A brand of mid-priced robot vacuum-and-mop machines needs the right-hand drive wheel module for its next robot, a 4 kg machine steered by the speed difference of two such modules. The unit must carry and drive its side of the robot on hard floor, carpet and door sills, amid hair, dust and damp. It is replaced whole when worn. Cost matters, but returns cost the brand more than a few saved grams.

A contract maker of plastic mouldings and small motor assemblies will build it. Its moulds may have one side slide each, and its line works by straight pushes, screwdrivers and soldering irons, with no adjusting.

The chassis is fixed. The module swings on two facing 4 mm pins, 69 mm behind the wheel axle and 24 mm above the floor, and is 26 mm wide between them. A chassis spring pulls it with 14 N toward the wheel, 43 mm above the pins. The chassis provides the stops and will seat any sensor. The main board takes an eight-way plug of 1.5 mm pitch and supplies 12 V.

| Need | Target |
|---|---|
| Volume | 500,000 a year |
| Room, without wires | 130 long × 80 high × 60 mm along the axle |
| Mass | 200 g at most |
| Wheel load | 18 N; 18 N sideways in a skid; 54 N off a sill |
| Speed on hard floor, 2 N drag | at least 0.3 m/s |
| Steady pull on carpet | at least 7 N, within 5 W |
| Jammed wheel at 12 V | nothing breaks |
| Wheel drop | at least 25 mm, signalled before it ends |
| All but the wheel, running | at least 15 mm above the floor |
| Travel measurement | 0.5 mm or finer, with direction |
| Life | 1,000 h of driving |

**Design reasoning**

**What the wheel must do**

I start at the tread. The 80 mm height leaves room for a 70 mm tyre. At that radius 7 N of pull is 0.25 N m, and 0.3 m/s is 82 rpm. A brushed 370-frame motor, 24.4 mm across and 30.8 long, gives 6,470 rpm unloaded and 23 mN m stalled at 12 V. With 65:1 and 75% efficiency, 6 mN m at the motor becomes 0.006 × 65 × 0.75 = 0.29 N m, or 8.4 N at the tread. Stalled, the wheel sees 1.12 N m. A tyre that grips with a friction of 1 slips at 18 N × 35 mm = 0.63 N m, so only a jammed wheel loads the gears fully.

**Fitting a motor beside a wheel**

A motor in line with the axle loses. Motor and encoder take 39 mm and the tyre 20, which is 59 of the 60 mm before any gear. Sunk into the hollow wheel, the motor would take the axle's place, and the wheel would need a bearing more than 24 mm across round it. So the motor lies parallel to the axle, beside the tyre and on the same side of a flat gearbox arm. The fender's outside radius of 38 mm and the motor cap's 15.2 add up to 53.2 mm, so I set the two axes 54 mm apart. The motor then falls between wheel and hinge.

Three equal gear steps would need about 4:1 each. The last wheel would have 44 teeth of module 1, and with clearance and wall its housing would reach 24.7 mm below the axle, 10 mm from the floor. Moving ratio to the earlier steps fails too: the wheel before the last pinion turns beside the output shaft, only 18 mm away, and has no room to grow, and the first step alone would have to be about 11:1. Four steps fit: 10:38, 14:40, 11:29 and 11:25, in modules 0.5, 0.6, 0.8 and 1. The gear case is then 35 − 15.8 = 19.2 mm above the floor.

The last mesh carries 1.12 N m / 12.5 mm = 90 N in a jam, so its wheel is 10.5 mm wide. In front of the tyre it would push the module to about 65 mm along the axle. I sink it into a well that reaches inside the hollow wheel. This also puts the rear bush almost under the middle of the tread, 0.75 mm off.

**Teeth, pins and shaft**

The motor pinion is brass, the first and third gears acetal, the second and the output gear PA6, so no plastic runs on itself. Pinions are shifted by +0.3 module and wheels by −0.3, and all roots are round. I estimate up to 44 MPa in the nylon and 51 MPa in the acetal at stall, notch included. Damp nylon yields near 45 MPa, so that margin is thin and must be tested. It leaves out the rotor's momentum in a sudden stop and a warm gearbox, so wider teeth or a stronger nylon must be worked out first.

The compound gears turn on steel pins, two of 2 mm and one of 3 mm, each held by body and cover. The cover's seats for the short pins are slotted by 0.2 mm toward the axle, because two mouldings never shrink quite alike.

The output shaft is hardened stainless 420 in two sintered bronze bushes, of 6 and 3 mm bore, with centres 20.5 mm apart. A sill drop puts 54 / (6 × 4.5) = 2 MPa on the rear one, which needs no ball bearing. A skid adds up to 18 × 35 / 20.5 = 31 N on each, or 2.3 MPa on the front one; oil-filled bronze takes about 14. The output gear sits on a 4 mm square, so its torque doesn't depend on a press fit in nylon that swells. Its hub runs on the rear bush and stops the wheel pulling out; an E-clip takes the inward thrust on the front bush.

**The swing, and knowing that the wheel has dropped**

Gearbox body, fender, motor housing and both legs are one PC-ABS moulding. The lower leg ends in the hinge sockets, the upper in the spring's hook. A swing of 25° on a 70 mm radius lowers the wheel 30 mm. On the floor the spring pushes with 14 × 43 / 69 = 8.7 N at the tyre. The robot's weight beats that and holds the arm against a chassis pad above the ribbed block. The pad is about 14 mm to the side of the tread's middle, so a 54 N shock also twists the arm, with 54 × 14 / 26 = 29 N at the socket mouths. A skid puts more there, 18 × 69 / 26 = 48 N. The tyre stands 0.2 mm above the block, so the pad must keep clear of it.

A fin on the upper leg presses a lever microswitch seated in the chassis. It trips about 2 mm of wheel travel before the ledge stops the arm. The lever then has 11.8 × sin 2.7° = 0.56 mm left at its tip, so the ledge is the stop and not the switch.

**Counting travel, and the wires**

Half a millimetre at the wheel means 440 marks a turn in the dustiest place. On the motor's rear shaft an eight-pole magnet and two Hall switches give 16 edges a turn, or 1,041 a wheel turn: 0.21 mm each, with direction. Their board is soldered to the motor tags and carries a six-way socket and a resettable fuse behind the robot's own current limit. Six wires run from there past a fork on the upper leg. The fork grips them, so the swing bends the free loop and not the crimps. Two more wires serve the switch, which fills the eight-way plug.

**Keeping hair out**

Cover and body meet in a stepped joint. Two screws hold the wheel end, and a latch and a screw from behind hold the motor end. A fixed shield stands inside the rim and leaves a ring of 1.4 mm. As a full circle it would end only 35 − 26 = 9 mm above the floor, so a straight wall closes it 19 mm below the axle. The price is a gap that grows to 27.4 − 19 = 8.4 mm under that wall, where hair may get in. The tyre is TPE moulded over the ABS hub, which is itself moulded round the shaft's head; a stretched-on ring would lack the bond and add a fitting step.

**Making and assembling it**

At this volume every housing, plastic gear, hub and tyre earns a mould. Body and cover use their one slide each for the latch; the cap's snap tongues are formed by blades through its windows. The shaft is cold headed and its journals ground, the bushes are pressed and sintered, and the brass pinion is turned and hobbed.

Rear bush and pins are pressed into the body. The motor, with pinion, board and magnet, slides in from behind, where its boss centres the first mesh and two M2 screws hold it. The wheel's shaft goes through the rear bush, the output gear onto the square, and the clip in from the side. Third, first and second gears follow; the second comes last because its wheel lies over the other two. Then come grease, cover, screws, cap and plug.

**Check against the brief**

- Room: met, 115 × 70 × 54 mm.
- Hinge: met, 69 mm behind the axle, 24 mm up and 26 mm wide.
- Mass: met on an estimate of 170 g, to be weighed.
- Speed: met. A drag of 2 N takes 1.4 mN m at the motor, which leaves 0.34 m/s. At 8.4 N of pull it falls to about 0.27 m/s.
- Pull and power: met, 8.4 N at 12 V × 0.4 A = 4.8 W.
- Wheel loads: met at the bushes by the sums above; the moulded arm's stress is to be worked out for sill and skid, and both tested.
- Jam: not shown; to be tested once the damp nylon teeth are reworked.
- Drop: met, 30 mm. The signal comes 2 mm early as drawn; I expect up to 0.5 mm of scatter at the fin, close to the 0.56 mm in hand, so it is to be tested.
- Floor clearance: met, 35 − 19 = 16 mm at the hair shield's straight edge and 19 mm at the gear case.
- Hair: to be tested. With the wider gap under it, the shield must have kept hair out in a trial before the body is released for tooling.
- Dust and damp: not shown. The joint has no seal and the motor cap has vents; a coating for the encoder board must be settled, and the whole module tested in both.
- Travel measurement: met, 0.21 mm.
- Life: to be tested, brushes and tooth wear above all.
- Mould limits: met, one slide each in body and cover. Volume: cavities and line time are still to be worked out. Cost: not costed; that must come before release.

Some weak spots remain. The long pin has less than 3 mm of grip in the body and relies on the cover for its other end. The bushes' 0.03 mm press is less than mouldings scatter, so some will sit loose, though shut in, and may turn and wear their seats; the crush ribs must be resized. The body still has sharp inside corners, to be rounded at the legs' roots before tooling, and its mould and the cap's have steep shut-offs. The wheel can't be changed without opening the gearbox, which suits a module that is replaced whole.

design.py (build123d, millimetres) builds the pieces and their assembly, and ends with product, the parts list, where each made piece names the folder of its shop programs. Its other words: bodies: what moves as one, the first standing still; joins: how the copies of a body hold; joints: a tree, each at 0 in the pose drawn; couples: gears, screws, belts and cables; followers: pushed along until they touch; cables: drawn only; order: each copy with the way it comes from, and how far; show: about six seconds of the product at work; stands: false if it is held, hung or bolted down; mounted: what a wall, door or bench holds; part_of: the larger machine; in_place: wound, tied or threaded where it sits; carries: the load of its use; yearly: how many are made in a year; spec: the ratings, loads, sizes and flows of such a product; drives: what moves each axis. Part 1 of 2:

FILE: design.py
"""Right-hand drive wheel module of a robot vacuum: a geared motor in an arm that swings on two pins of the chassis."""
import math

from build123d import *


# Each piece is drawn with z along the axles, toward the cover; z = 0 is the tyre's inner side.


def polar(radius, angle, about=(0, 0)):
    return (about[0] + radius * math.cos(math.radians(angle)), about[1] + radius * math.sin(math.radians(angle)))


def bearing(start, end):
    return math.degrees(math.atan2(end[1] - start[1], end[0] - start[0]))


def apex(a, to_a, b, to_b):
    """The point at given distances from a and b, on the left of the way from a to b."""
    span = math.dist(a, b)
    return polar(to_a, bearing(a, b) + math.degrees(math.acos((to_a**2 + span**2 - to_b**2) / (2 * to_a * span))), a)


def beside(origin, angle, x, y):
    """The point x along and y to the left of a line that leaves origin at this angle."""
    return polar(y, angle + 90, polar(x, angle, origin))


def lean(height, angle):
    return height * math.tan(math.radians(angle))


# Moulding
WALL = 1.6
RIB = 1.15
DRAFT = 1.0
FINE_DRAFT = 0.6  # ribs, wide teeth and deep walls
LEAD_IN = 0.3
ROOT_FILLET = 0.5

# Axes
ARM_LENGTH, ARM_ANGLE = 54, 6
AXLE = (0, 0)
MOTOR_AXIS = polar(ARM_LENGTH, ARM_ANGLE)
HINGE = polar(22.7, -47, MOTOR_AXIS)  # the boss of the lower leg, 70 from the axle
SWING = 25  # down from the running pose: 30 mm of wheel travel

# Tyre and hub
TYRE_R, ROOT_R, RIM_R = 35, 33, 29.4
TYRE_WIDTH = 20
LUGS, LUG_TOP, LUG_FOOT, LUG_PHASE = 18, 6.5, 7.9, 17.5
SIPES, SIPE_PITCH, SIPE_DEPTH = 4, 1.3, 0.25
CAVITY_R, CAVITY_WIDTH, CAVITY_LENGTH, CAVITY_HEIGHT, CAVITY_WEB = 30.5, 1.2, 3.1, 2.6, 1.2
CAVITY_DEPTH = 4.5
KEYS, KEY_ARC, KEY_HEIGHT, KEY_WIDTH = 6, 40, 0.8, 3  # they lock the tyre to the rim
RIM_WALL, HUB_VENT_D = 2, 1.6
HUB_FACE, HUB_BOSS_R, SPOKES, SPOKE, SPOKE_Z = 3, 6.7, 6, 1.7, -13.4

# Gear train, 65:1: module, teeth of the pinion, teeth of the wheel
MESHES = [(0.5, 10, 38), (0.6, 14, 40), (0.8, 11, 29), (1, 11, 25)]
SHIFT, BACKLASH, PRESSURE_ANGLE = 0.3, 0.22, 20  # shift and backlash in modules
PINION_FILLET, WHEEL_FILLET = 0.4, 0.55  # radii of the tooth roots, in modules
CENTRES = [m * (pinion + wheel) / 2 for m, pinion, wheel in MESHES]
RATIO = math.prod(wheel / pinion for _, pinion, wheel in MESHES)
PIN_1 = polar(CENTRES[0], 142, MOTOR_AXIS)
PIN_2 = polar(CENTRES[1], 206, PIN_1)
PIN_3 = apex(AXLE, CENTRES[3], PIN_2, CENTRES[2])
PINION_Z, PINION_WIDTH = 4.8, 4.5
GEAR_1_Z = (5.4, 8.8, 13.7)  # back of the wheel, shoulder, end of the pinion; wheels that overlap stand 0.8 apart
GEAR_2_Z = (13.6, 9.6, 3.3)
GEAR_3_Z = (8.8, 3.4, -8.1)
OUTPUT_Z, OUTPUT_WIDTH, OUTPUT_HUB_Z, OUTPUT_HUB_R = -7.9, 10.5, 8, 4.9
GEAR_WEB, GEAR_RIM = 1.8, 1.6
PIN_D, SHORT_PIN, LONG_PIN_D, LONG_PIN, PIN_TOP, PIN_ROOM = 2, 12, 3, 26, 14.7, 0.4
PIN_PRESS, PIN_PLAY, GEAR_PLAY, END_PLAY = 0.02, 0.05, 0.1, 0.15
PIN_BOSS_R, LONG_BOSS_R, PIN_BOSS_Z, PIN_SEAT_Z = 2, 2.8, GEAR_1_Z[0] - END_PLAY, 12.9
PIN_SLOT = 0.2  # the cover's seats for the short pins are longer by this toward the axle, so that it may shrink more or less than the body

# Output shaft and its bushes
SHAFT_D, NOSE_D, SHAFT_TOP, SHAFT_END, JOURNAL_PLAY, SHAFT_FLOAT = 6, 3, 13.3, -18.2, 0.04, 0.2
HEAD_D, HEAD_SQUARE, HEAD_Z = 9.4, 7, -14.4  # the hub is moulded round this head
GEAR_SEAT_D, GEAR_SQUARE, GEAR_SEAT_Z, SEAT_PRESS = 5.4, 4, (-6.8, 5.2), 0.08  # a square with round corners, from the shoulder on which the output gear stops
NOSE_Z = GEAR_SEAT_Z[1] + 1.6
CLIP_GROOVE_D, CLIP_D, CLIP, CLIP_MOUTH, GROOVE_PLAY = 2.3, 6, 0.6, 1.94, 0.05  # E-clip DIN 6799 and its groove in the nose
CLIP_Z = OUTPUT_HUB_Z + END_PLAY + GROOVE_PLAY
GROOVE_Z = (CLIP_Z - GROOVE_PLAY, CLIP_Z + CLIP)
BUSH_WALL, BUSH_LENGTH, BUSH_FLANGE, BUSH_COLLAR = 1.5, 4.5, 1.5, 1
BUSH_RIBS, BUSH_RIB_ARC, BUSH_PRESS, BUSH_ROOM = 6, 24, 0.03, 0.2  # crush ribs grip a bush, and keep the hoop strain of its boss under 0.5%
REAR_BUSH_D, FRONT_BUSH_D = SHAFT_D + 2 * BUSH_WALL, NOSE_D + 2 * BUSH_WALL
REAR_BUSH_Z, FRONT_BUSH_Z = GEAR_SEAT_Z[0] - SHAFT_FLOAT, CLIP_Z + CLIP + SHAFT_FLOAT
HUB_BOSS_Z = REAR_BUSH_Z - BUSH_LENGTH - 2 * SHAFT_FLOAT

# Gearbox body
PLATE_BACK, PLATE_FRONT, JOINT_Z = 1, 2.8, 4
LIP, LIP_HEIGHT, LIP_PLAY = 0.95, 0.9, 0.2
ROUND_PLATE_R = 15.6
SHIELD_R, SHIELD_SKIRT_Z, SHIELD_SKIRT = 26, -4, 1.4
SHIELD_EDGE = 19  # below the axle, where a straight wall closes the shield 16 above the floor
WELL_R, PINION_WELL_R, PINION_WELL_WALL, WELL_FLOOR = 13.6, 7.3, 1.2, REAR_BUSH_Z - BUSH_FLANGE
FENDER_R, FENDER_TOP, FENDER_ARCS = 38, 34.8, [(-13, 69), (111, 146)]
FENDER_PADS, FENDER_PAD_R = (48, 133), 1.1  # round ribs that the ejectors push on
BLOCK_Z, STEP_Z, BLOCK_RIM, BLOCK_BEVEL = 7, 4.6, 1.2, 0.7
BLOCK_RIBS, BLOCK_RIB_X, BLOCK_RIB_PITCH, END_RIBS = 5, -21.4, 7.3, (16.2, 18.7)
SLANT, SLANT_EDGE, SLANT_PITCH = -22, 7.9, 7  # the diagonal ribs: angle, lowest edge from the axle, spacing
RAMP = (17, 30)
WEBS, WEB, WEB_Z = (19.6, -7.4), 1.4, -10  # between fender and motor housing
NECK_RIB, NECK_RIB_END = 1.2, 41
NECK_RIBS = [(-4, 21), (-0.8, 21), (9.5, 35.5), (13, 27.5), (16.6, 26.5), (20.3, 24)]  # y of each rib and x of its start
MARK_D, MARK_DEPTH = 3.8, 0.25
PLATE_MARKS = [polar(12.7, angle, MOTOR_AXIS) for angle in (55, 11, -45)]
BLOCK_MARKS = [(-10.5, 31.4), (11.5, 31.4), (-25.5, 22.9), (-11.4, 17.2)]
PLATE_SEAM = [(56, -0.8), (59.9, -4.7), (60.6, -11), (47, -11), (47, -8.5)]

# Cover: its outline runs round these circles, and a negative radius is a hollow
COVER_Z, CREASE_X, COVER_SLOPE, COVER_EDGE_R = 16, 49.8, 28, 0.5
COVER_SCREWS = [(-0.6, 17.5), (16.3, -8)]
COVER_TOP = [((2, 0.4), 14.5), ((41, -17.1), -10), ((46.2, -3.7), 4), (MOTOR_AXIS, 5.4), ((44.3, 14.5), 12.6), ((14.5, 14.4), 12), (COVER_SCREWS[0], 3.6)]
COVER_FLARE = 0.4
COVER_FOOT = [(AXLE, 15.8)] + [(centre, radius + COVER_FLARE) for centre, radius in COVER_TOP[1:]]
SCREW_D, SCREW_PILOT, SCREW_CLEAR, SCREW_HEAD_D, SCREW_HEAD = 2.2, 1.65, 2.5, 4.2, 1.8
COVER_SCREW, SCREW_SEAT_Z = 16, 13.6
COUNTERBORE_D, SCREW_BOSS_R, COVER_BOSS_R = 5.2, 2.6, 3.5
NECK_SCREW_AT, NECK_SCREW, NECK_BOSS_R = (41.5, -4.2), 9.5, 2.3  # from behind, beside the motor: with the latch, it closes the arm to a box
CORNER, CORNER_R = COVER_FOOT[4]  # the cover's large round corner
LATCH_ARC, LATCH, LATCH_Z, LATCH_TOP, LATCH_BARB, LATCH_PLAY = (58, 90), 1.2, 11.6, 13.4, 0.6, 0.15  # on the body, in a window of that corner

# Motor, 370 frame: two M2 holes 17 apart
MOTOR_D, MOTOR_LENGTH, MOTOR_SHAFT_D, MOTOR_BOSS_D, MOTOR_BOSS = 24.4, 30.8, 2, 6.4, 1.7
MOTOR_HOLES, MOTOR_ANGLE, MOTOR_TAGS = 17, 21, 18.6
MOTOR_SCREW_D, MOTOR_SCREW, MOTOR_HEAD_D, MOTOR_HEAD, MOTOR_SEAT_Z = 2, 5, 4, 1.6, 3.3
MOTOR_Z, PILOT_PLAY, SHAFT_PRESS = PLATE_BACK, 0.06, 0.05  # the boss centres the motor, and the pinion passes through its hole
MAGNET_D, MAGNET, MAGNET_Z, ROTOR_END = 16, 2, -36, -36.1

# Motor housing and the two legs on it; corners are measured from the motor's axis
HOUSING_R, HOUSING_BACK, HOUSING_ARC = 13.8, -15.6, (-128, 122)
GUIDE_ANGLES, GUIDE_R, SPIGOT, CAP_PLAY = (-100, -35, 55, 114), 12.4, 3, 0.1  # ribs that lead the motor in and carry the cap
LEG_BACK, LEG_ARC = -8.6, (-72, 82)  # over this arc the mould parts at the back of the legs
UPPER_BOSS, UPPER_BOSS_D, UPPER_HOLE_D = polar(29.4, 63, MOTOR_AXIS), 4.8, 2.5
HINGE_BOSS_D, HINGE_HOLE_D, HINGE_BACK = 6.4, 4.2, -25  # a socket at each end for the chassis's 4 mm pins
UPPER_LEG = (66.5, 18, 2.2, 6.2)  # direction, length, half width at the boss and at the root
LOWER_LEG = (-47, 11, 3, 7.3)
CROSS_RIB, NODE_D, LOWER_RIBS = 8, 2.2, 3.1
UPPER_GUSSET = [(8, 10.5), (20.4, 10.5), (20, 12.2), (13.5, 18.3), (8, 14)]
LOWER_GUSSET = [(12, -5.1), (18.6, -5.1), (18.6, -16.5), (12, -12)]
HOOK, HOOK_BACK = [(14.3, 28), (15.9, 28.8), (16.9, 29.1), (17.5, 28.6), (18.5, 28.3), (18.3, 27.2), (16.7, 27.1), (15.2, 26.1)], -3  # for the chassis's spring
FIN = [(2.4, 15), (5, 14), (8.4, 21), (10.9, 28.5), (9.5, 29.1), (8.2, 27.4), (6.2, 21)]  # it trips the drop switch
FORK_AT, FORK_GAP, FORK_LENGTH, FORK_PRONG, FORK_BEAD = 5.8, 2.9, 3, 1.3, 0.2  # a prong beside the fin grips the wires

# Encoder board and motor cap; their x runs along the board's tab
BOARD_ANGLE, BOARD_R, BOARD, BOARD_Z, BOARD_HOLE_D = 10, 13.3, 1, -31.2, 6.8
TAB_END, TAB_WIDTH, BOARD_FLAT = 19.8, 13.8, 12.1
TAG_ANGLE, TAG_HOLE_D = MOTOR_ANGLE - BOARD_ANGLE + 90, 1.8
CAP_R, CAP_WALL, CAP_RIM, CAP_Z, CAP_FACE = 15.2, 1.3, -15.7, -38, 1.4
CAP_FLAT, CAP_FLAT_ANGLE = 13.4, 173
VENT_D, VENT_RINGS, CAP_HOLE_D = 1.3, [(3.5, 6, 30), (7.3, 12, 0), (11.3, 18, 10)], 2.6
CHANNEL_END, CHANNEL_WIDTH, CHANNEL_WALL = 21, 16.6, 1.1
RETURN_END, RETURN_LENGTH, RETURN_HEIGHT = 22.4, 4.8, 6
SOCKET_WINDOW = (14, 19.2, 11.8)
WIRE_TAB_END, WIRE_TAB = 25.8, 1.1
BARB_R, BARB_RAMP, BARB_ANGLES, BOARD_PLAY = 12.8, 2.5, (90 - BOARD_ANGLE, 270 - BOARD_ANGLE), 0.25
CATCH_Z = BOARD_Z + BOARD_PLAY
TONGUE_WIDTH, TONGUE_LENGTH, TONGUE_SLIT = 3, 8.5, 0.8

# JST ZH connectors
ZH_PITCH, SOCKET_WIDTH, SOCKET_DEPTH, SOCKET_HEIGHT = 1.5, 12, 6, 3.7
PLUG_LENGTH, PLUG_HEIGHT, PLUG_GRIP, PLUG_PRESS = 5, 3.2, 2, 0.04
SOCKET_END = TAB_END + 0.4
MAIN_PLUG, MAIN_PLUG_Z, MAIN_PLUG_TILT = (60.5, 62.2), -36, 5.5

# Subminiature lever switch, on the chassis's two 2 mm posts 6.5 apart
SWITCH_LENGTH, SWITCH_HEIGHT, SWITCH_WIDTH, SWITCH_HOLES, SWITCH_TAGS = 12.8, 6.5, 5.8, 6.5, 10.2
LEVER_LENGTH, LEVER_WIDTH, LEVER_HINGE = 11.8, 3.8, (-5.2, 7)
LEVER_FREE, LEVER_PRESSED, LEVER_HOME = 14, -0.3, -3  # it snaps at 5 degrees, 2 mm of wheel travel before the drop ends, and the chassis's ledge stops the arm short of the lever's home
SWITCH_Z, SWITCH_ANGLE, TRIP_AT = -13.8, -68, 0.5  # its seat in the chassis, and how far up the fin's flank it bears

# Harness, AWG 26: the ways of the bundle and of the switch's pair, and their twist in degrees a millimetre
WIRE_D, WIRE_STEP, BUNDLE_TWIST, PAIR_TWIST = 0.9, 2.5, 10, 36
WIRE_COLOURS = ["#e8794a", "#2f9c86", "#2b45b5", "#f2f2f2", "#c9c9d2", "#7a4a42"]
SLACK_LOOP = (60.5, 47, -42)  # 52 mm of wire lie free between plug and fork, which are 44 apart at most
FORK_ROUTE = [(6, -19), (4.2, -13.8), (1.5, -11.6), (-1.5, -11.6)]  # along the fork, and z
BUNDLE_ROUTE = [(65, 27.3, -14.5), (67, 27.5, -19.5), (71.5, 29.8, -24), (76.5, 28, -29), (80.5, 23.5, -32.5), (81, 18.5, -33.5)]
SWITCH_ROUTE = [(65, 48, -34), (64.5, 42, -30), (60.5, 36.5, -28), (55, 32.5, -28), (48, 30, -28), (43, 27, -28), (39.5, 24.5, -26.5)]


# Outlines

def level(z):
    return Plane.XY.offset(z)


def belt(circles, z, inset=0.0):
    """The outline that a belt takes round circles, counterclockwise."""
    circles = [(centre, radius - inset) for centre, radius in circles]
    normals = [bearing(a, b) - math.degrees(math.acos((ra - rb) / math.dist(a, b))) for (a, ra), (b, rb) in zip(circles, circles[1:] + circles[:1])]
    with BuildSketch(level(z)) as outline:
        with BuildLine():
            for k, (centre, radius) in enumerate(circles):
                start, end = normals[k - 1], normals[k]
                sweep = (end - start) % 360 - (360 if radius < 0 else 0)
                ThreePointArc(*(polar(radius, start + sweep * share, centre) for share in (0, 0.5, 1)))
                following, next_radius = circles[(k + 1) % len(circles)]
                Line(polar(radius, end, centre), polar(next_radius, end, following))
        make_face()
    return outline.sketch


def disc(radius, z, centre=(0, 0)):
    with BuildSketch(level(z)) as outline:
        with Locations(centre):
            Circle(radius)
    return outline.sketch


def figure(corners, z):
    turn = sum(a[0] * b[1] - a[1] * b[0] for a, b in zip(corners, corners[1:] + corners[:1]))
    with BuildSketch(level(z)) as outline:
        Polygon(*(corners if turn > 0 else corners[::-1]), align=None)
    return outline.sketch


def by_motor(corners):
    return [(MOTOR_AXIS[0] + x, MOTOR_AXIS[1] + y) for x, y in corners]


def rectangle(left, right, low, high, z):
    return figure([(left, low), (right, low), (right, high), (left, high)], z)


def extrude_back(outline, amount, taper, mode=Mode.ADD):
    """Extrudes toward -z, narrowing by the taper, with true planes and cones for walls."""
    for face in outline.faces():
        add(Solid.extrude_taper(face, (0, 0, amount), taper).mirror(level(face.center().Z)), mode=mode)


def sector(inner, outer, start, end, z, centre=(0, 0)):
    with BuildSketch(level(z)) as outline:
        with BuildLine():
            ThreePointArc(*(polar(outer, angle, centre) for angle in (start, (start + end) / 2, end)))
            Line(polar(outer, end, centre), polar(inner, end, centre))
            ThreePointArc(*(polar(inner, angle, centre) for angle in (end, (start + end) / 2, start)))
            Line(polar(inner, start, centre), polar(outer, start, centre))
        make_face()
    return outline.sketch


def section(corners, centre=(0, 0)):
    """A half section of (radius, z) corners, to be revolved about the axis through centre; a third number rounds its corner."""
    with BuildSketch(Plane((*centre, 0), (1, 0, 0), (0, -1, 0))) as outline:
        with BuildLine():
            Polyline(*(corner[:2] for corner in corners), close=True)
        make_face()
        for x, z, radius in (corner for corner in corners if len(corner) == 3):
            fillet(outline.vertices().sort_by_distance((x, z))[0], radius)
    return outline.sketch


def spindle(centre):
    return Axis((*centre, 0), (0, 0, 1))


def bore(diameter, mouth, floor, centre=(0, 0), draft=0.0):
    """The half section of a hole with a lead-in at its mouth; the diameter holds at the floor."""
    way, top = math.copysign(1, floor - mouth), diameter / 2 + lean(abs(floor - mouth), draft)
    return section([(0, mouth), (top + LEAD_IN, mouth), (top, mouth + way * LEAD_IN), (diameter / 2, floor), (0, floor)], centre)


def bush_seat(diameter, mouth, floor):
    """The room for a bush on the axle: a bore with a lead-in, relieved between its crush ribs."""
    with BuildPart() as room:
        revolve(bore(diameter - BUSH_PRESS, mouth, floor), Axis.Z)
        with BuildSketch(level(mouth)), PolarLocations(0, BUSH_RIBS):
            add(sector(diameter / 4, (diameter + BUSH_ROOM) / 2, BUSH_RIB_ARC / 2, 360 / BUSH_RIBS - BUSH_RIB_ARC / 2, 0))
        extrude(amount=floor - mouth, taper=FINE_DRAFT)
    return room.part


def all_round(edges, count, turn=0.0):
    """The face that these edges enclose when they are repeated round the z axis."""
    return Face(Wire([edge.rotate(Axis.Z, turn + 360 * k / count) for k in range(count) for edge in edges]))


def tip_radius(module, teeth, shift):
    return module * (teeth / 2 + 1 + shift)


def root_radius(module, teeth, shift):
    return module * (teeth / 2 - 1.25 + shift)


def toothed(module, teeth, shift, z, grow=0.0):
    """An involute spur outline with round roots and a tooth on +x; grow lays that much on all round."""
    alpha, pitch = math.radians(PRESSURE_ANGLE), module * teeth / 2
    base, tip, root = pitch * math.cos(alpha), tip_radius(module, teeth, shift) + grow, root_radius(module, teeth, shift) + grow

    def half(radius):
        roll = math.acos(min(base / radius, 1))
        thickness = module * (math.pi / 2 + 2 * shift * math.tan(alpha) - BACKLASH / 2)
        return math.degrees(thickness / (2 * pitch) + grow / base + math.tan(alpha) - alpha - math.tan(roll) + roll)

    blend = module * (PINION_FILLET if shift > 0 else WHEEL_FILLET)
    neck = math.sqrt(root * (root + 2 * blend))  # where the root's fillet meets the flank
    foot = max(base, neck)
    toe = half(foot) + math.degrees(math.atan(blend / neck))
    flank = [foot, (foot + tip) / 2, tip]
    with BuildLine(level(z)) as tooth:
        for side in (-1, 1):
            ThreePointArc(*(polar(r, side * half(r)) for r in flank))
            if foot > neck:
                Line(polar(neck, side * half(foot)), polar(foot, side * half(foot)))
            RadiusArc(polar(neck, side * half(foot)), polar(root, side * toe), side * blend)
        ThreePointArc(*(polar(tip, side * half(tip)) for side in (-1, 0, 1)))
        ThreePointArc(*(polar(root, angle) for angle in (toe, 180 / teeth, 360 / teeth - toe)))
    return all_round(tooth.edges(), teeth)


def drafted_teeth(module, teeth, shift, thick, thin):
    """Wide teeth, true to size halfway between their thick and thin ends. Pinion and wheel lean opposite ways, and so bear on their whole width."""
    grow = lean(abs(thick - thin) / 2, FINE_DRAFT)
    return Solid.make_loft([toothed(module, teeth, shift, z, way * grow).outer_wire() for z, way in ((thick, 1), (thin, -1))], ruled=True)


def above_slant(offset, z, side=1):
    """All that lies above (or below) the diagonal line at this distance from the axle."""
    foot = polar(offset, SLANT + 90)
    ends = [polar(60, SLANT + 180, foot), polar(60, SLANT, foot)]
    return figure(ends + [polar(side * 60, SLANT + 90, end) for end in reversed(ends)], z)


def fender_plate(z, inset=0.0):
    """The plate behind the ribbed block: round, cut level at the top and slanted at the bottom."""
    top = rectangle(-ARM_LENGTH, ARM_LENGTH, -ARM_LENGTH, FENDER_TOP - inset, z)
    return disc(FENDER_R - inset, z) & top & above_slant(SLANT_EDGE + min(inset, RIB), z)


def block_outline(z, inset=0.0):
    """The part of that plate which stands clear of the cover."""
    faces = (fender_plate(z, inset) - belt(COVER_FOOT, z, -0.2)).faces()
    return faces.sort_by(SortBy.AREA)[-1]


def block_pockets():
    with BuildSketch(level(BLOCK_Z)) as pockets:
        add(fender_plate(0, BLOCK_RIM))
        Circle(FENDER_R - RIB - BLOCK_BEVEL, mode=Mode.INTERSECT)
        add(belt(COVER_FOOT, 0), mode=Mode.SUBTRACT)
        with Locations(*[(BLOCK_RIB_X + k * BLOCK_RIB_PITCH, 0) for k in range(BLOCK_RIBS)], *[(x, 0) for x in END_RIBS]):
            Rectangle(RIB, 2 * FENDER_R, mode=Mode.SUBTRACT)
        for k in (1, 2):
            with Locations(polar(SLANT_EDGE + RIB / 2 + k * SLANT_PITCH, SLANT + 90, polar(-20, SLANT))):
                Rectangle(24, RIB, rotation=SLANT, mode=Mode.SUBTRACT)
    return [face for face in pockets.sketch.faces() if face.area > 2 and face.center().Y > 14]


def leg(boss, direction, length, tip, root, z, inset=0.0):
    """A tapered leg, from its boss in to the motor housing."""
    corners = [(0, tip - inset), (-length, root - inset), (-length, inset - root), (0, inset - tip)]
    return figure([beside(boss, direction, x, y) for x, y in corners], z)


def leg_pockets():
    with BuildSketch(level(PLATE_BACK)) as pockets:
        add(leg(UPPER_BOSS, *UPPER_LEG, 0, RIB))
        add(leg(HINGE, *LOWER_LEG, 0, RIB))
        add(disc(ROUND_PLATE_R + 0.05, 0, MOTOR_AXIS), mode=Mode.SUBTRACT)
        with Locations(UPPER_BOSS):
            Circle(UPPER_BOSS_D / 2, mode=Mode.SUBTRACT)
        with Locations(Location(polar(-CROSS_RIB, UPPER_LEG[0], UPPER_BOSS), UPPER_LEG[0])):
            Rectangle(2 * CROSS_RIB, RIB, mode=Mode.SUBTRACT)
            Rectangle(RIB, 2 * CROSS_RIB, mode=Mode.SUBTRACT)
            Circle(NODE_D / 2, mode=Mode.SUBTRACT)
        with Locations(Location(HINGE, LOWER_LEG[0])):
            Circle(HINGE_BOSS_D / 2, mode=Mode.SUBTRACT)
            with GridLocations(0, LOWER_RIBS, 1, 2):
                Rectangle(2 * LOWER_LEG[1], RIB, mode=Mode.SUBTRACT)
    return [face for face in pockets.sketch.faces() if face.area > 1]


def in_fork(along, across):
    """A point of the wire fork: along the fin's inner face from the fork's middle, and away from that face."""
    knee, tip = by_motor(FIN[2:4])
    return beside(knee, bearing(knee, tip), FORK_AT + along, -across)


def neck_boss(z, room=0.0):
    """The cover's boss for the neck screw, which runs into the lower wall."""
    x, y = NECK_SCREW_AT
    radius = NECK_BOSS_R + room
    return disc(radius, z, NECK_SCREW_AT) + rectangle(x - radius, x + radius, y - 2 * NECK_BOSS_R, y, z)


def latch_lane(z):
    """The strip from the latch's barb out through the cover's upper wall."""
    x, y = CORNER
    return rectangle(x - 0.2, x + (CORNER_R - 1) * math.cos(math.radians(LATCH_ARC[0])), y + CORNER_R / 2, y + 3 * CORNER_R, z)


def slope_cut(inset):
    """What lies over the cover's sloping end, seen from the side."""
    x, z = CREASE_X - lean(inset, COVER_SLOPE / 2), COVER_Z - inset
    return section([(x - 2, z + lean(2, COVER_SLOPE)), (x + 15, z - lean(15, COVER_SLOPE)), (x + 15, z + 2)])


def crown_edges(solid):
    """The edges round the cover's face and its slope, without the crease between them."""
    face, slope = (set(side.edges()) for side in solid.faces() if side.normal_at().Z > 0.5)
    return ShapeList(face ^ slope).sort_by(Axis.X)


def tread_row(turn):
    """One row of lugs, each with fine grooves in its top."""
    top, foot = math.degrees(LUG_TOP / TYRE_R) / 2, math.degrees(LUG_FOOT / ROOT_R) / 2
    sipe, step = math.degrees(SIPE_DEPTH / TYRE_R), 360 / LUGS
    sipes = [math.degrees(SIPE_PITCH / TYRE_R) * (k - (SIPES - 1) / 2) for k in range(SIPES)]
    with BuildLine(level(-TYRE_WIDTH / 2)) as lug:
        Line(polar(ROOT_R, -foot), polar(TYRE_R, -top))
        for start, end in zip([-top] + [a + sipe for a in sipes], [a - sipe for a in sipes] + [top]):
            ThreePointArc(*(polar(TYRE_R, a) for a in (start, (start + end) / 2, end)))
        for a in sipes:
            Polyline(polar(TYRE_R, a - sipe), polar(TYRE_R - SIPE_DEPTH, a), polar(TYRE_R, a + sipe))
        Line(polar(TYRE_R, top), polar(ROOT_R, foot))
        ThreePointArc(*(polar(ROOT_R, a) for a in (foot, step / 2, step - foot)))
    return all_round(lug.edges(), LUGS, turn)


def cavities(turn, z):
    """Two L-shaped cavities under each lug, back to back."""
    with BuildSketch() as one:
        near, far, drop = CAVITY_WEB / 2, CAVITY_WEB / 2 + CAVITY_LENGTH, 0.2
        knee = (CAVITY_R + CAVITY_WIDTH, near + CAVITY_WIDTH + 0.2)
        Polygon((CAVITY_R, near), (CAVITY_R + CAVITY_HEIGHT, near), (CAVITY_R + CAVITY_HEIGHT, near + CAVITY_WIDTH), knee, (knee[0] - drop, far), (CAVITY_R - drop, far), align=None)
        fillet(one.vertices(), 0.45)
        mirror(about=Plane.XZ)
    with BuildSketch(level(z)) as outline:
        with PolarLocations(0, LUGS, turn):
            add(one.sketch)
    return outline.sketch


def gear_seat(z, inset=0.0):
    """The section of the shaft's square, which drives the wheel."""
    half = GEAR_SQUARE / 2 - inset
    return rectangle(-half, half, -half, half, z) & disc(GEAR_SEAT_D / 2 - inset, z)


def rim_keys():
    with BuildSketch(level(-TYRE_WIDTH / 2)) as keys:
        with PolarLocations(0, KEYS):
            add(sector(RIM_R - 1, RIM_R + KEY_HEIGHT, -KEY_ARC / 2, KEY_ARC / 2, 0))
    return keys.sketch


def rim_crown():
    """The rim's outside, which drafts both ways from its middle."""
    edge = RIM_R - lean(TYRE_WIDTH / 2, DRAFT)
    return [(edge - LEAD_IN, 0), (edge, -LEAD_IN), (RIM_R, -TYRE_WIDTH / 2), (edge, LEAD_IN - TYRE_WIDTH), (edge - LEAD_IN, -TYRE_WIDTH)]


def motor_screws(centre=MOTOR_AXIS, angle=MOTOR_ANGLE):
    return [polar(side * MOTOR_HOLES / 2, angle, centre) for side in (1, -1)]


def upright_plane(angle):
    """The plane through the z axis whose x points out at this angle."""
    return Plane((0, 0, 0), (*polar(1, angle), 0), (*polar(1, angle - 90), 0))


def cap_flat(inset):
    """The side of the cap that gives way to the fender, seen along that face."""
    with BuildSketch(upright_plane(CAP_FLAT_ANGLE).offset(-CAP_R)) as outline:
        Polygon((CAP_FLAT - inset, CAP_Z), (CAP_R + 2, CAP_Z), (CAP_R + 2, CAP_RIM - SPIGOT), (CAP_R - inset, CAP_RIM - SPIGOT), align=None)
    return outline.sketch


def tongue_reliefs():
    """A window behind each of the cap's barbs and a slit on either side, which leave it on a springy tongue.
    The window is as deep as the blade that forms the catch"""
    root, tip = CATCH_Z + TONGUE_LENGTH, TONGUE_WIDTH / 2
    foot = tip + lean(TONGUE_LENGTH, DRAFT)
    half = [(tip, CATCH_Z), (foot, root), (foot + TONGUE_SLIT, root), (foot + TONGUE_SLIT + lean(root - CAP_Z, DRAFT), CAP_Z)]
    with BuildPart() as reliefs:
        for angle in BARB_ANGLES:
            with BuildSketch(upright_plane(angle + 90).offset(BARB_R - 0.15)):
                Polygon(*[(-x, z) for x, z in half], *reversed(half), align=None)
            extrude(amount=4, dir=(*polar(1, angle), 0))
    return reliefs.part


def motor_housing():
    """The part of the gearbox body round the motor, with the hinge leg and the spring leg."""
    depth, floor = PLATE_BACK - LEG_BACK, LEG_BACK + WALL
    with BuildPart() as housing:
        # Legs, bosses and gussets
        for boss, diameter, shape in ((UPPER_BOSS, UPPER_BOSS_D, UPPER_LEG), (HINGE, HINGE_BOSS_D, LOWER_LEG)):
            extrude(leg(boss, *shape, LEG_BACK, -0.1), depth, taper=FINE_DRAFT)
            extrude(disc(diameter / 2 + 0.1, LEG_BACK, boss), depth, taper=FINE_DRAFT)
        extrude_back(disc(HINGE_BOSS_D / 2 + 0.1, LEG_BACK, HINGE), LEG_BACK - HINGE_BACK, FINE_DRAFT)
        for gusset in (UPPER_GUSSET, LOWER_GUSSET):
            extrude(figure(by_motor(gusset), LEG_BACK), WALL)
        flanges = leg(HINGE, *LOWER_LEG, LEG_BACK, -0.1) - leg(HINGE, *LOWER_LEG, LEG_BACK, WALL - 0.1)
        extrude_back(flanges, LEG_BACK - HOUSING_BACK, FINE_DRAFT)

        # Hook for the spring, fin for the switch, and the fork that grips the wires
        extrude(figure(by_motor(HOOK), HOOK_BACK), PLATE_BACK - HOOK_BACK, taper=FINE_DRAFT)
        fin = by_motor(FIN)
        extrude(figure(fin, LEG_BACK) + figure([fin[1], UPPER_BOSS, in_fork(1.5, -0.1), fin[2]], LEG_BACK), WALL)
        extrude_back(figure(fin, LEG_BACK), LEG_BACK - HOUSING_BACK, FINE_DRAFT)
        half, far = FORK_LENGTH / 2, FORK_GAP + FORK_PRONG
        extrude_back(figure([in_fork(-half, FORK_GAP), in_fork(half, FORK_GAP), in_fork(half, far), in_fork(-half, far)], LEG_BACK), LEG_BACK - HOUSING_BACK, FINE_DRAFT)
        for across in (FORK_BEAD - 0.5, FORK_GAP + 0.5 - FORK_BEAD):
            start, end = (Vector(*in_fork(along, across), HOUSING_BACK + 1.5) for along in (0.3 - half, half - 0.3))
            add(Solid.make_cylinder(0.5, (end - start).length, Plane(start, z_dir=end - start)))

        # Wall round the motor, open toward the fender
        extrude(disc(HOUSING_R + 0.6, PLATE_BACK, MOTOR_AXIS), HOUSING_BACK - PLATE_BACK, mode=Mode.SUBTRACT)
        extrude_back(sector(HOUSING_R, ROUND_PLATE_R, *HOUSING_ARC, PLATE_BACK, MOTOR_AXIS), PLATE_BACK - HOUSING_BACK, FINE_DRAFT)
        crest = ROUND_PLATE_R + lean(depth, FINE_DRAFT)
        swell = section([(HOUSING_R + 1, PLATE_BACK), (ROUND_PLATE_R, PLATE_BACK), (crest, LEG_BACK), (ROUND_PLATE_R, HOUSING_BACK), (HOUSING_R + 1, HOUSING_BACK)], MOTOR_AXIS)
        revolve(swell.rotate(spindle(MOTOR_AXIS), LEG_ARC[0]), spindle(MOTOR_AXIS), LEG_ARC[1] - LEG_ARC[0])

        # Pockets and sockets
        for pocket in leg_pockets():
            extrude_back(pocket, PLATE_BACK - floor, FINE_DRAFT, mode=Mode.SUBTRACT)
        revolve(bore(UPPER_HOLE_D - 0.1, PLATE_BACK, floor, UPPER_BOSS, FINE_DRAFT), spindle(UPPER_BOSS), mode=Mode.SUBTRACT)
        extrude_back(disc(HINGE_HOLE_D / 2 + 0.05, PLATE_BACK, HINGE), PLATE_BACK - floor, FINE_DRAFT, mode=Mode.SUBTRACT)
        extrude(disc(HINGE_HOLE_D / 2 + 0.05, HINGE_BACK, HINGE), floor - HINGE_BACK - 2 * WALL, taper=FINE_DRAFT, mode=Mode.SUBTRACT)

        # Guide ribs, whose ends centre the cap, and the key that stands in its channel
        for angle in GUIDE_ANGLES:
            for outer, front, back in ((HOUSING_R + 0.8, PLATE_BACK, HOUSING_BACK), (CAP_R - CAP_WALL - CAP_PLAY, HOUSING_BACK, HOUSING_BACK - SPIGOT)):
                slim = lean(PLATE_BACK - front, FINE_DRAFT)
                corners = [(GUIDE_R + slim, slim - 0.7), (outer, slim - 0.7), (outer, 0.7 - slim), (GUIDE_R + slim, 0.7 - slim)]
                extrude_back(figure([beside(MOTOR_AXIS, angle, x, y) for x, y in corners], front), front - back, FINE_DRAFT)
        spread = math.degrees(math.asin((CHANNEL_WIDTH / 2 - CHANNEL_WALL - CAP_PLAY) / (ROUND_PLATE_R - 0.2)))
        extrude_back(sector(HOUSING_R + 0.3, ROUND_PLATE_R - 0.2, BOARD_ANGLE - spread, BOARD_ANGLE + spread, HOUSING_BACK, MOTOR_AXIS), SPIGOT, DRAFT)
    return housing.part


# Made pieces

def make_gearbox_body():
    with BuildPart() as body:
        # Plate, with the joint's rim and the raised round plate that carries the motor
        extrude(belt(COVER_FOOT, PLATE_BACK, -lean(JOINT_Z - PLATE_BACK, DRAFT)), JOINT_Z - PLATE_BACK, taper=DRAFT)
        extrude_back(belt(COVER_FOOT, JOINT_Z, 2 * LIP + LIP_PLAY), JOINT_Z - PLATE_FRONT, DRAFT, mode=Mode.SUBTRACT)
        extrude(fender_plate(PLATE_BACK) + sector(WELL_R, FENDER_R, FENDER_ARCS[0][0], 30, PLATE_BACK), PLATE_FRONT - PLATE_BACK)
        extrude(disc(ROUND_PLATE_R, PLATE_BACK, MOTOR_AXIS), JOINT_Z - PLATE_BACK, taper=DRAFT)
        extrude(figure(PLATE_SEAM, JOINT_Z) - belt(COVER_FOOT, JOINT_Z), -MARK_DEPTH, dir=(0, 0, 1), mode=Mode.SUBTRACT)
        with BuildPart():  # lip that steps into the cover
            extrude(belt(COVER_FOOT, JOINT_Z, LIP + LIP_PLAY), LIP_HEIGHT, taper=DRAFT)
            extrude_back(belt(COVER_FOOT, JOINT_Z + LIP_HEIGHT, 2 * LIP + LIP_PLAY - lean(LIP_HEIGHT, DRAFT)), LIP_HEIGHT, DRAFT, mode=Mode.SUBTRACT)

        # Ribs under the gears, and room for the cover's three bosses
        for y, start in NECK_RIBS:
            rib = rectangle(start, NECK_RIB_END, y - NECK_RIB / 2, y + NECK_RIB / 2, PLATE_FRONT)
            extrude(rib, JOINT_Z + LIP_HEIGHT - PLATE_FRONT, taper=DRAFT)
        for room in [disc(COVER_BOSS_R + 0.7, JOINT_Z, screw) for screw in COVER_SCREWS] + [neck_boss(JOINT_Z, 0.4)]:
            extrude(room, LIP_HEIGHT, mode=Mode.SUBTRACT)

        # Latch for the cover's motor end
        face = CORNER_R - 2 * LIP - LIP_PLAY + 0.1
        start, end = LATCH_ARC
        loft([sector(face - LATCH - 0.15, face, start, end, PLATE_FRONT, CORNER), sector(face - LATCH, face - 0.15, start + 0.7, end - 0.7, LATCH_TOP, CORNER)], ruled=True)
        reach = CORNER_R - WALL - COVER_FLARE * (LATCH_Z - JOINT_Z) / (COVER_Z - JOINT_Z) + LATCH_BARB
        barb = section([(face - 0.5, LATCH_Z), (reach, LATCH_Z), (reach, LATCH_Z + 0.3), (face - 0.1, LATCH_TOP), (face - 0.5, LATCH_TOP)], CORNER)
        revolve(barb.rotate(spindle(CORNER), start + 1), spindle(CORNER), end - start - 2)

        # Ribbed block
        extrude(block_outline(PLATE_FRONT), BLOCK_Z - PLATE_FRONT, taper=FINE_DRAFT)
        for pocket in block_pockets():
            extrude_back(pocket, BLOCK_Z - PLATE_FRONT, FINE_DRAFT, mode=Mode.SUBTRACT)
        extrude(above_slant(SLANT_EDGE + SLANT_PITCH, STEP_Z, -1) - belt(COVER_FOOT, STEP_Z), BLOCK_Z, mode=Mode.SUBTRACT)
        revolve(section([(FENDER_R + 0.1, STEP_Z), (FENDER_R + 0.1, BLOCK_Z), (FENDER_R - BLOCK_BEVEL, BLOCK_Z)]), Axis.Z, mode=Mode.SUBTRACT)
        ramp = section([(RAMP[0], BLOCK_Z), (RAMP[1], PLATE_FRONT + 0.6), (RAMP[1], BLOCK_Z + 1), (RAMP[0], BLOCK_Z + 1)], (0, FENDER_TOP))
        extrude(ramp, FENDER_TOP - CORNER[1] - CORNER_R + 0.5, dir=(0, -1, 0), mode=Mode.SUBTRACT)

        # Fender, motor housing, and the webs that tie the two
        level_top = rectangle(-ARM_LENGTH, ARM_LENGTH, -FENDER_R, FENDER_TOP, PLATE_BACK)
        for start, end in FENDER_ARCS:
            wall = sector(FENDER_R - WALL, FENDER_R, start, end, PLATE_BACK) & level_top
            extrude_back(wall, PLATE_BACK + TYRE_WIDTH, FINE_DRAFT)
        for angle in FENDER_PADS:
            extrude_back(disc(FENDER_PAD_R, PLATE_BACK, polar(FENDER_R - WALL / 2, angle)), PLATE_BACK + TYRE_WIDTH, FINE_DRAFT)
        add(motor_housing())
        for y in WEBS:
            strip = rectangle(0, MOTOR_AXIS[0] - 5, y - WEB / 2, y + WEB / 2, PLATE_BACK)
            web = strip - disc(FENDER_R - WALL / 2, PLATE_BACK) - disc(HOUSING_R + 0.3, PLATE_BACK, MOTOR_AXIS)
            extrude_back(web, PLATE_BACK - WEB_Z, FINE_DRAFT)

        # Shield that stands in the wheel's rim and keeps hair out
        open_side = above_slant(SLANT_EDGE + WALL, PLATE_BACK) + belt(COVER_FOOT, PLATE_BACK, WALL)
        extrude(disc(SHIELD_R, PLATE_BACK) - open_side, WALL, dir=(0, 0, -1))
        skirt = lean(PLATE_BACK - SHIELD_SKIRT_Z, DRAFT)
        revolve(section([(SHIELD_R, PLATE_BACK), (SHIELD_R - skirt, SHIELD_SKIRT_Z), (SHIELD_R - SHIELD_SKIRT + skirt, SHIELD_SKIRT_Z), (SHIELD_R - SHIELD_SKIRT, PLATE_BACK)]), Axis.Z)
        middle = SHIELD_SKIRT / 2
        half = math.sqrt((SHIELD_R - middle)**2 - (SHIELD_EDGE - middle)**2)  # the straight wall ends within the round one
        extrude_back(rectangle(-half, half, -SHIELD_EDGE - middle, SHIELD_SKIRT - SHIELD_EDGE, PLATE_BACK), PLATE_BACK - SHIELD_SKIRT_Z, DRAFT)
        extrude(rectangle(-SHIELD_R, SHIELD_R, -SHIELD_R - 1, skirt - SHIELD_EDGE, SHIELD_SKIRT_Z), PLATE_BACK - SHIELD_SKIRT_Z + 1, taper=DRAFT, mode=Mode.SUBTRACT)

        # Well for the last mesh, with the seats of the rear bush and the long pin
        for centre, radius in ((AXLE, WELL_R + WALL), (PIN_3, PINION_WELL_R + PINION_WELL_WALL)):
            extrude_back(disc(radius, PLATE_BACK, centre), PLATE_BACK - WELL_FLOOR + WALL, FINE_DRAFT)
        for screw in COVER_SCREWS:
            extrude(disc(COVER_BOSS_R, PLATE_FRONT, screw) & belt(COVER_FOOT, PLATE_FRONT, LIP), JOINT_Z - PLATE_FRONT)
            extrude_back(disc(SCREW_BOSS_R, PLATE_BACK, screw) + disc(RIB, PLATE_BACK, polar(-SCREW_BOSS_R, bearing(AXLE, screw), screw)), 6, DRAFT)
            revolve(bore(SCREW_PILOT, JOINT_Z, SCREW_SEAT_Z - COVER_SCREW - 1, screw, FINE_DRAFT), spindle(screw), mode=Mode.SUBTRACT)
        for centre, radius in ((AXLE, WELL_R), (PIN_3, PINION_WELL_R)):
            extrude_back(disc(radius, PLATE_FRONT, centre), PLATE_FRONT - WELL_FLOOR, FINE_DRAFT, mode=Mode.SUBTRACT)
        bush_end = REAR_BUSH_Z - BUSH_LENGTH + 0.1
        extrude(disc(REAR_BUSH_D / 2 + WALL, bush_end), WELL_FLOOR - bush_end)
        add(bush_seat(REAR_BUSH_D, WELL_FLOOR, bush_end), mode=Mode.SUBTRACT)
        thrust = GEAR_3_Z[2] - END_PLAY
        extrude(disc(LONG_BOSS_R + 0.4, WELL_FLOOR, PIN_3), thrust - WELL_FLOOR, taper=2 * DRAFT)
        extrude_back(disc(LONG_BOSS_R + 0.4, WELL_FLOOR, PIN_3), WELL_FLOOR - (PIN_TOP - LONG_PIN - 1.2), 2 * DRAFT)
        revolve(bore(LONG_PIN_D - PIN_PRESS, thrust, PIN_TOP - LONG_PIN, PIN_3), spindle(PIN_3), mode=Mode.SUBTRACT)

        # Seats of the short pins
        for pin in (PIN_1, PIN_2):
            extrude(disc(PIN_BOSS_R, PLATE_FRONT, pin), PIN_BOSS_Z - PLATE_FRONT, taper=FINE_DRAFT)
            revolve(bore(PIN_D - PIN_PRESS, PIN_BOSS_Z, PIN_TOP - SHORT_PIN, pin), spindle(pin), mode=Mode.SUBTRACT)

        # Pilot and screws of the motor, and the neck screw
        revolve(bore(MOTOR_BOSS_D + PILOT_PLAY, PLATE_BACK, JOINT_Z, MOTOR_AXIS), spindle(MOTOR_AXIS), mode=Mode.SUBTRACT)
        with Locations(*[(*screw, JOINT_Z) for screw in motor_screws()]):
            CounterBoreHole(MOTOR_SCREW_D / 2 + 0.15, MOTOR_HEAD_D / 2 + 0.35, JOINT_Z - MOTOR_SEAT_Z, JOINT_Z - PLATE_BACK)
        extrude(neck_boss(PLATE_FRONT, 0.2) & belt(COVER_FOOT, PLATE_FRONT, LIP), JOINT_Z - PLATE_FRONT)
        revolve(bore(SCREW_CLEAR, JOINT_Z, PLATE_BACK, NECK_SCREW_AT), spindle(NECK_SCREW_AT), mode=Mode.SUBTRACT)

        # Ejector marks
        for marks, z in ((PLATE_MARKS, JOINT_Z), (BLOCK_MARKS, PLATE_FRONT)):
            for mark in marks:
                extrude(disc(MARK_D / 2, z, mark), -MARK_DEPTH, mode=Mode.SUBTRACT)
    return body.part


def make_gearbox_cover():
    ceiling = COVER_Z - WALL
    with BuildPart() as room:
        inner_top = [((a[0] + (b[0] - a[0]) * WALL / (COVER_Z - JOINT_Z), a[1] + (b[1] - a[1]) * WALL / (COVER_Z - JOINT_Z)), ra + (rb - ra) * WALL / (COVER_Z - JOINT_Z)) for (a, ra), (b, rb) in zip(COVER_TOP, COVER_FOOT)]
        loft([belt(COVER_FOOT, JOINT_Z, WALL), belt(inner_top, ceiling, WALL)], ruled=True)
        extrude(slope_cut(WALL), 40, both=True, mode=Mode.SUBTRACT)
        fillet(crown_edges(room.part), ROOT_FILLET)
        extrude(belt(COVER_FOOT, JOINT_Z, LIP), LIP_HEIGHT + 0.1, taper=4 * DRAFT)
        for screw in COVER_SCREWS:
            extrude_back(disc(COVER_BOSS_R + 0.2, ceiling, screw), ceiling - JOINT_Z, DRAFT, mode=Mode.SUBTRACT)
        extrude_back(neck_boss(ceiling, 0.1), ceiling - JOINT_Z, FINE_DRAFT, mode=Mode.SUBTRACT)
    with BuildPart() as cover:
        loft([belt(COVER_FOOT, JOINT_Z), belt(COVER_TOP, COVER_Z)], ruled=True)
        extrude(slope_cut(0), 40, both=True, mode=Mode.SUBTRACT)
        fillet(crown_edges(cover.part), COVER_EDGE_R)
        add(room.part, mode=Mode.SUBTRACT)
        extrude(latch_lane(LATCH_Z - LATCH_PLAY), LATCH_TOP - LATCH_Z + LATCH_PLAY, mode=Mode.SUBTRACT)  # window for the latch

        # Screws
        for screw in COVER_SCREWS:
            extrude(disc(COUNTERBORE_D / 2, SCREW_SEAT_Z, screw), COVER_Z, mode=Mode.SUBTRACT)
            revolve(bore(SCREW_CLEAR, JOINT_Z, SCREW_SEAT_Z, screw, FINE_DRAFT), spindle(screw), mode=Mode.SUBTRACT)
        revolve(bore(SCREW_PILOT, JOINT_Z, ceiling - 1, NECK_SCREW_AT, FINE_DRAFT), spindle(NECK_SCREW_AT), mode=Mode.SUBTRACT)

        # Seats of the pins and the front bush
        for pin in (PIN_1, PIN_2):
            extrude_back(disc(PIN_BOSS_R, ceiling, pin), ceiling - PIN_SEAT_Z, FINE_DRAFT)
            with BuildSketch(level(PIN_SEAT_Z)), Locations(pin):
                SlotOverall(PIN_D + PIN_PLAY + PIN_SLOT, PIN_D + PIN_PLAY, rotation=bearing(AXLE, pin))
            extrude(amount=PIN_TOP + PIN_ROOM - PIN_SEAT_Z, mode=Mode.SUBTRACT)
            revolve(bore(PIN_D - PIN_PLAY, PIN_SEAT_Z, PIN_TOP, pin), spindle(pin), mode=Mode.SUBTRACT)
        thrust = GEAR_3_Z[0] + END_PLAY
        extrude_back(disc(LONG_BOSS_R, ceiling, PIN_3), ceiling - thrust, FINE_DRAFT)
        revolve(bore(LONG_PIN_D + PIN_PLAY, thrust, PIN_TOP + PIN_ROOM, PIN_3, FINE_DRAFT), spindle(PIN_3), mode=Mode.SUBTRACT)
        seat = FRONT_BUSH_Z + BUSH_FLANGE
        extrude_back(disc(FRONT_BUSH_D / 2 + WALL, ceiling), ceiling - seat, DRAFT)
        add(bush_seat(FRONT_BUSH_D, seat, FRONT_BUSH_Z + BUSH_LENGTH + 0.1), mode=Mode.SUBTRACT)
        extrude(disc(FRONT_BUSH_D / 2 - 0.5, ceiling - WALL), WALL, taper=DRAFT, mode=Mode.SUBTRACT)
    return cover.part

def make_motor_cap():
    height, inner, side = CAP_RIM - CAP_Z, CAP_Z + CAP_FACE, CHANNEL_WIDTH / 2
    board_back, slot = BOARD_Z - BOARD - BOARD_PLAY, side - CHANNEL_WALL
    with BuildPart() as room:
        extrude_back(disc(CAP_R - CAP_WALL, CAP_RIM), CAP_RIM - inner, FINE_DRAFT)
        extrude(cap_flat(CAP_WALL - 0.2), 2 * CAP_R, mode=Mode.SUBTRACT)

        # Pads that keep the cap off the magnet, and two barbs that catch under the board
        with BuildSketch(level(inner)) as pads:
            with PolarLocations(BOARD_R - 1, 4, 45):
                Rectangle(3, RIB, align=(Align.MIN, Align.CENTER))
        extrude(pads.sketch, board_back - inner, taper=DRAFT, mode=Mode.SUBTRACT)
        for angle in BARB_ANGLES:
            with BuildSketch(upright_plane(angle)) as barb:
                Polygon((BARB_R, CATCH_Z), (CAP_R - 1, CATCH_Z), (CAP_R - 1, CATCH_Z + 0.5 + BARB_RAMP), (BARB_R, CATCH_Z + 0.5), align=None)
            extrude(barb.sketch, (TONGUE_WIDTH + TONGUE_SLIT) / 2, both=True, mode=Mode.SUBTRACT)
    with BuildPart() as cap:
        extrude_back(disc(CAP_R, CAP_RIM), height, FINE_DRAFT)
        extrude(cap_flat(0), 2 * CAP_R, mode=Mode.SUBTRACT)
        fillet(cap.faces().sort_by(Axis.Z)[0].edges(), 0.4)

        # Channel round the board's tab, open for the plug, with a guard on its lower wall
        with BuildPart(mode=Mode.PRIVATE) as channel:
            extrude_back(rectangle(0, CHANNEL_END, -side, side, CAP_RIM), height - 0.4, FINE_DRAFT)
            chamfer(channel.faces().sort_by(Axis.Z)[0].edges(), 0.6)
        add(channel.part)
        extrude_back(rectangle(0, RETURN_END, -slot, slot, CAP_RIM), CAP_RIM - inner, FINE_DRAFT, mode=Mode.SUBTRACT)
        low, back = RETURN_LENGTH - side, RETURN_END - CHANNEL_WALL
        guard = [(CHANNEL_END - 2, -side), (RETURN_END - 1, -side), (RETURN_END, 1 - side), (RETURN_END, low - WIRE_TAB), (WIRE_TAB_END, low - WIRE_TAB),
                 (WIRE_TAB_END, low), (back, low), (back, 0.4 - slot), (back - 0.4, -slot), (CHANNEL_END - 2, -slot)]
        extrude_back(figure(guard, CAP_RIM), RETURN_HEIGHT, FINE_DRAFT)
        near, far, width = SOCKET_WINDOW
        extrude(rectangle(near, far, -width / 2, width / 2, CAP_Z), CAP_FACE, mode=Mode.SUBTRACT)
        add(room.part, mode=Mode.SUBTRACT)
        add(tongue_reliefs(), mode=Mode.SUBTRACT)

        # Vents
        with BuildSketch(level(CAP_Z)):
            Circle(CAP_HOLE_D / 2)
            for radius, count, phase in VENT_RINGS:
                with PolarLocations(radius, count, phase - BOARD_ANGLE):
                    Circle(VENT_D / 2)
        extrude(amount=CAP_FACE, mode=Mode.SUBTRACT)
    return cap.part


def make_wheel_hub():
    face, inside = HUB_FACE - TYRE_WIDTH, RIM_R - RIM_WALL
    with BuildPart() as hub:
        revolve(section([(0, -TYRE_WIDTH), (0, face), (inside - lean(-face, FINE_DRAFT), face, 2 * ROOT_FILLET), (inside, 0), *rim_crown()]), Axis.Z)
        extrude(rim_keys(), KEY_WIDTH / 2, taper=2 * DRAFT)
        extrude_back(rim_keys(), KEY_WIDTH / 2, 2 * DRAFT)

        # Boss and spokes
        extrude(disc(HUB_BOSS_R, face), HUB_BOSS_Z - face, taper=DRAFT)
        with BuildSketch(level(face)) as spokes:
            with PolarLocations((inside + HUB_BOSS_R) / 2, SPOKES):
                Rectangle(inside - HUB_BOSS_R + 1.6, SPOKE)
        extrude(spokes.sketch, SPOKE_Z - face, taper=FINE_DRAFT)
        add(make_output_shaft(), mode=Mode.SUBTRACT)
        Hole(HUB_VENT_D / 2)
    return hub.part


def make_tyre():
    stagger = 180 / LUGS
    with BuildPart() as tyre:
        extrude(tread_row(0), TYRE_WIDTH / 2, dir=(0, 0, 1))
        extrude(tread_row(stagger), TYRE_WIDTH / 2, dir=(0, 0, -1))
        crown = rim_crown()[1:-1]
        edge = crown[0][0]
        revolve(section([(0, 0), (edge, 0), *crown, (edge, -TYRE_WIDTH), (0, -TYRE_WIDTH)]), Axis.Z, mode=Mode.SUBTRACT)
        extrude(rim_keys(), KEY_WIDTH / 2, taper=2 * DRAFT, mode=Mode.SUBTRACT)
        extrude_back(rim_keys(), KEY_WIDTH / 2, 2 * DRAFT, mode=Mode.SUBTRACT)
        extrude(cavities(0, 0), CAVITY_DEPTH, dir=(0, 0, -1), mode=Mode.SUBTRACT)
        extrude(cavities(stagger, -TYRE_WIDTH), CAVITY_DEPTH, dir=(0, 0, 1), mode=Mode.SUBTRACT)
    return tyre.part


def make_motor_pinion():
    """Pressed on the motor's shaft"""
    module, teeth, _ = MESHES[0]
    with BuildPart() as pinion:
        extrude(toothed(module, teeth, SHIFT, 0), PINION_WIDTH, dir=(0, 0, 1))
        revolve(bore(MOTOR_SHAFT_D, 0, PINION_WIDTH), Axis.Z, mode=Mode.SUBTRACT)
    return pinion.part


def compound_gear(stage, levels, nested):
    """The wheel of one mesh and the pinion of the next, cored to a web"""
    (module, _, teeth), (next_module, next_teeth, _) = MESHES[stage], MESHES[stage + 1]
    back, shoulder, end = levels
    way = math.copysign(1, shoulder - back)
    rim, hub = root_radius(module, teeth, -SHIFT) - GEAR_RIM, root_radius(next_module, next_teeth, SHIFT) - (0 if nested else 0.4)
    with BuildPart() as gear:
        extrude(toothed(module, teeth, -SHIFT, back), shoulder - back, dir=(0, 0, 1))
        if nested:
            extrude(toothed(next_module, next_teeth, SHIFT, shoulder), end - shoulder, dir=(0, 0, 1))
        else:
            add(drafted_teeth(next_module, next_teeth, SHIFT, shoulder, end))
        web = shoulder - way * GEAR_WEB
        revolve(section([(hub - 0.1, back), (rim, back), (rim - 0.1, web, ROOT_FILLET), (hub, web, ROOT_FILLET)]), Axis.Z, mode=Mode.SUBTRACT)
        low, high = min(back, end), max(back, end)
        if nested:  # the bosses of body and cover reach into the ends
            ends = PIN_BOSS_Z + END_PLAY, PIN_SEAT_Z - END_PLAY
            for face, floor in zip((low, high), ends):
                if not math.isclose(face, floor):
                    extrude(disc(PIN_BOSS_R + 0.25, face), floor - face, mode=Mode.SUBTRACT)
            low, high = ends
        revolve(bore((PIN_D if nested else LONG_PIN_D) + GEAR_PLAY, low, high), Axis.Z, mode=Mode.SUBTRACT)
    return gear.part


def make_first_gear():
    return compound_gear(0, GEAR_1_Z, True)


def make_second_gear():
    return compound_gear(1, GEAR_2_Z, True)


def make_third_gear():
    return compound_gear(2, GEAR_3_Z, False)


def make_output_gear():
    """Pressed on the shaft's square, between its shoulder and the clip; its hub runs on the rear bush's flange and so holds the wheel in"""
    module, _, teeth = MESHES[3]
    rim, front = root_radius(module, teeth, -SHIFT) - 2, OUTPUT_Z + OUTPUT_WIDTH
    with BuildPart() as gear:
        add(drafted_teeth(module, teeth, -SHIFT, OUTPUT_Z, front))
        for side, way in ((OUTPUT_Z, 1), (front, -1)):
            web = side + way * (OUTPUT_WIDTH - 2.4) / 2
            revolve(section([(OUTPUT_HUB_R, side), (rim, side), (rim - 0.1, web, ROOT_FILLET), (OUTPUT_HUB_R + 0.1, web, ROOT_FILLET)]), Axis.Z, mode=Mode.SUBTRACT)
        extrude(disc(OUTPUT_HUB_R, front), OUTPUT_HUB_Z - front, taper=DRAFT)
        shoulder, end = GEAR_SEAT_Z
        extrude(disc(OUTPUT_HUB_R + 0.5, OUTPUT_Z), shoulder - OUTPUT_Z, mode=Mode.SUBTRACT)
        extrude(gear_seat(shoulder, SEAT_PRESS / 2), end - shoulder, mode=Mode.SUBTRACT)
        extrude(gear_seat(shoulder, SEAT_PRESS / 2 - LEAD_IN), LEAD_IN, taper=45, mode=Mode.SUBTRACT)
        extrude_back(gear_seat(OUTPUT_HUB_Z, -GEAR_PLAY), OUTPUT_HUB_Z - end, DRAFT, mode=Mode.SUBTRACT)
    return gear.part


def shaft_profile(stock=0.0):
    """Radius and z from the nose to the head, without the flats and the groove."""
    nose, journal = ((diameter - JOURNAL_PLAY) / 2 + stock for diameter in (NOSE_D, SHAFT_D))
    seat, head, (low, high) = GEAR_SEAT_D / 2, HEAD_D / 2, GEAR_SEAT_Z
    return [(0, SHAFT_TOP), (nose - LEAD_IN, SHAFT_TOP), (nose, SHAFT_TOP - LEAD_IN), (nose, NOSE_Z), (seat, high), (seat, low), (journal, low - LEAD_IN - stock),
            (journal, HEAD_Z + LEAD_IN - stock), (journal + LEAD_IN - stock, HEAD_Z), (head, HEAD_Z), (head, SHAFT_END + LEAD_IN), (head - LEAD_IN, SHAFT_END), (0, SHAFT_END)]


def make_output_shaft():
    """Stands in the wheel's hub and carries the output gear"""
    with BuildPart() as shaft:
        revolve(section(shaft_profile()), Axis.Z)
        for square, low, high in ((HEAD_SQUARE, SHAFT_END, HEAD_Z), (GEAR_SQUARE, GEAR_SEAT_Z[0], NOSE_Z)):
            with BuildSketch(level(low)):
                Circle(HEAD_D)
                Rectangle(square, square, mode=Mode.SUBTRACT)
            extrude(amount=high - low, mode=Mode.SUBTRACT)
        low, high = GROOVE_Z
        extrude(disc(NOSE_D, low) - disc(CLIP_GROOVE_D / 2, low), high - low, mode=Mode.SUBTRACT)
    return shaft.part


def flanged_bush(journal):
    """Oil-filled bush"""
    outside = journal / 2 + BUSH_WALL
    with BuildPart() as bush:
        extrude(disc(outside + BUSH_COLLAR, 0), BUSH_FLANGE)
        extrude(disc(outside, 0), BUSH_LENGTH)
        chamfer(bush.edges().filter_by(GeomType.CIRCLE).sort_by(Axis.Z)[-1], LEAD_IN)
        revolve(bore(journal, 0, BUSH_LENGTH), Axis.Z, mode=Mode.SUBTRACT)
    return bush.part


def make_rear_bush():
    return flanged_bush(SHAFT_D)


def make_front_bush():
    return flanged_bush(NOSE_D)


def board_outline():
    with BuildSketch() as outline:
        Circle(BOARD_R)
        Rectangle(TAB_END, TAB_WIDTH, align=(Align.MIN, Align.CENTER))
        with Locations(polar(BOARD_FLAT + 2, -CAP_FLAT_ANGLE)):
            Rectangle(4, 2 * BOARD_R, rotation=-CAP_FLAT_ANGLE, mode=Mode.SUBTRACT)
        fillet(outline.vertices().filter_by(lambda corner: corner.X > 0), 0.6)
    return outline.sketch


def make_encoder_board():
    """Drawn parts side up; it lies turned over on the motor's back."""
    with BuildPart() as board:
        extrude(board_outline(), BOARD)
        Hole(BOARD_HOLE_D / 2)
        with PolarLocations(MOTOR_TAGS / 2, 2, -TAG_ANGLE):
            Hole(TAG_HOLE_D / 2)
    return board.part


# Bought pieces

def make_motor_stator():
    with BuildPart() as stator:
        extrude(disc(MOTOR_D / 2, 0), -MOTOR_LENGTH)
        fillet(stator.edges().filter_by(GeomType.CIRCLE), 0.6)
        extrude(disc(MOTOR_BOSS_D / 2, MOTOR_BOSS), -MOTOR_LENGTH - 2 * MOTOR_BOSS)
        board = BOARD_Z - MOTOR_Z
        for tag in motor_screws((0, 0), 90):
            seat = polar(MOTOR_TAGS / 2, bearing((0, 0), tag))
            extrude(disc(1.6, -MOTOR_LENGTH, seat), board + MOTOR_LENGTH)
            with Locations((*seat, board)):
                Box(1.65, 0.4, BOARD + 1, align=(Align.CENTER, Align.CENTER, Align.MAX))
        Hole(MOTOR_SHAFT_D / 2 + 0.02)
        with PolarLocations(MOTOR_HOLES / 2, 2):
            Hole(MOTOR_SCREW_D / 2, 4)
    return stator.part
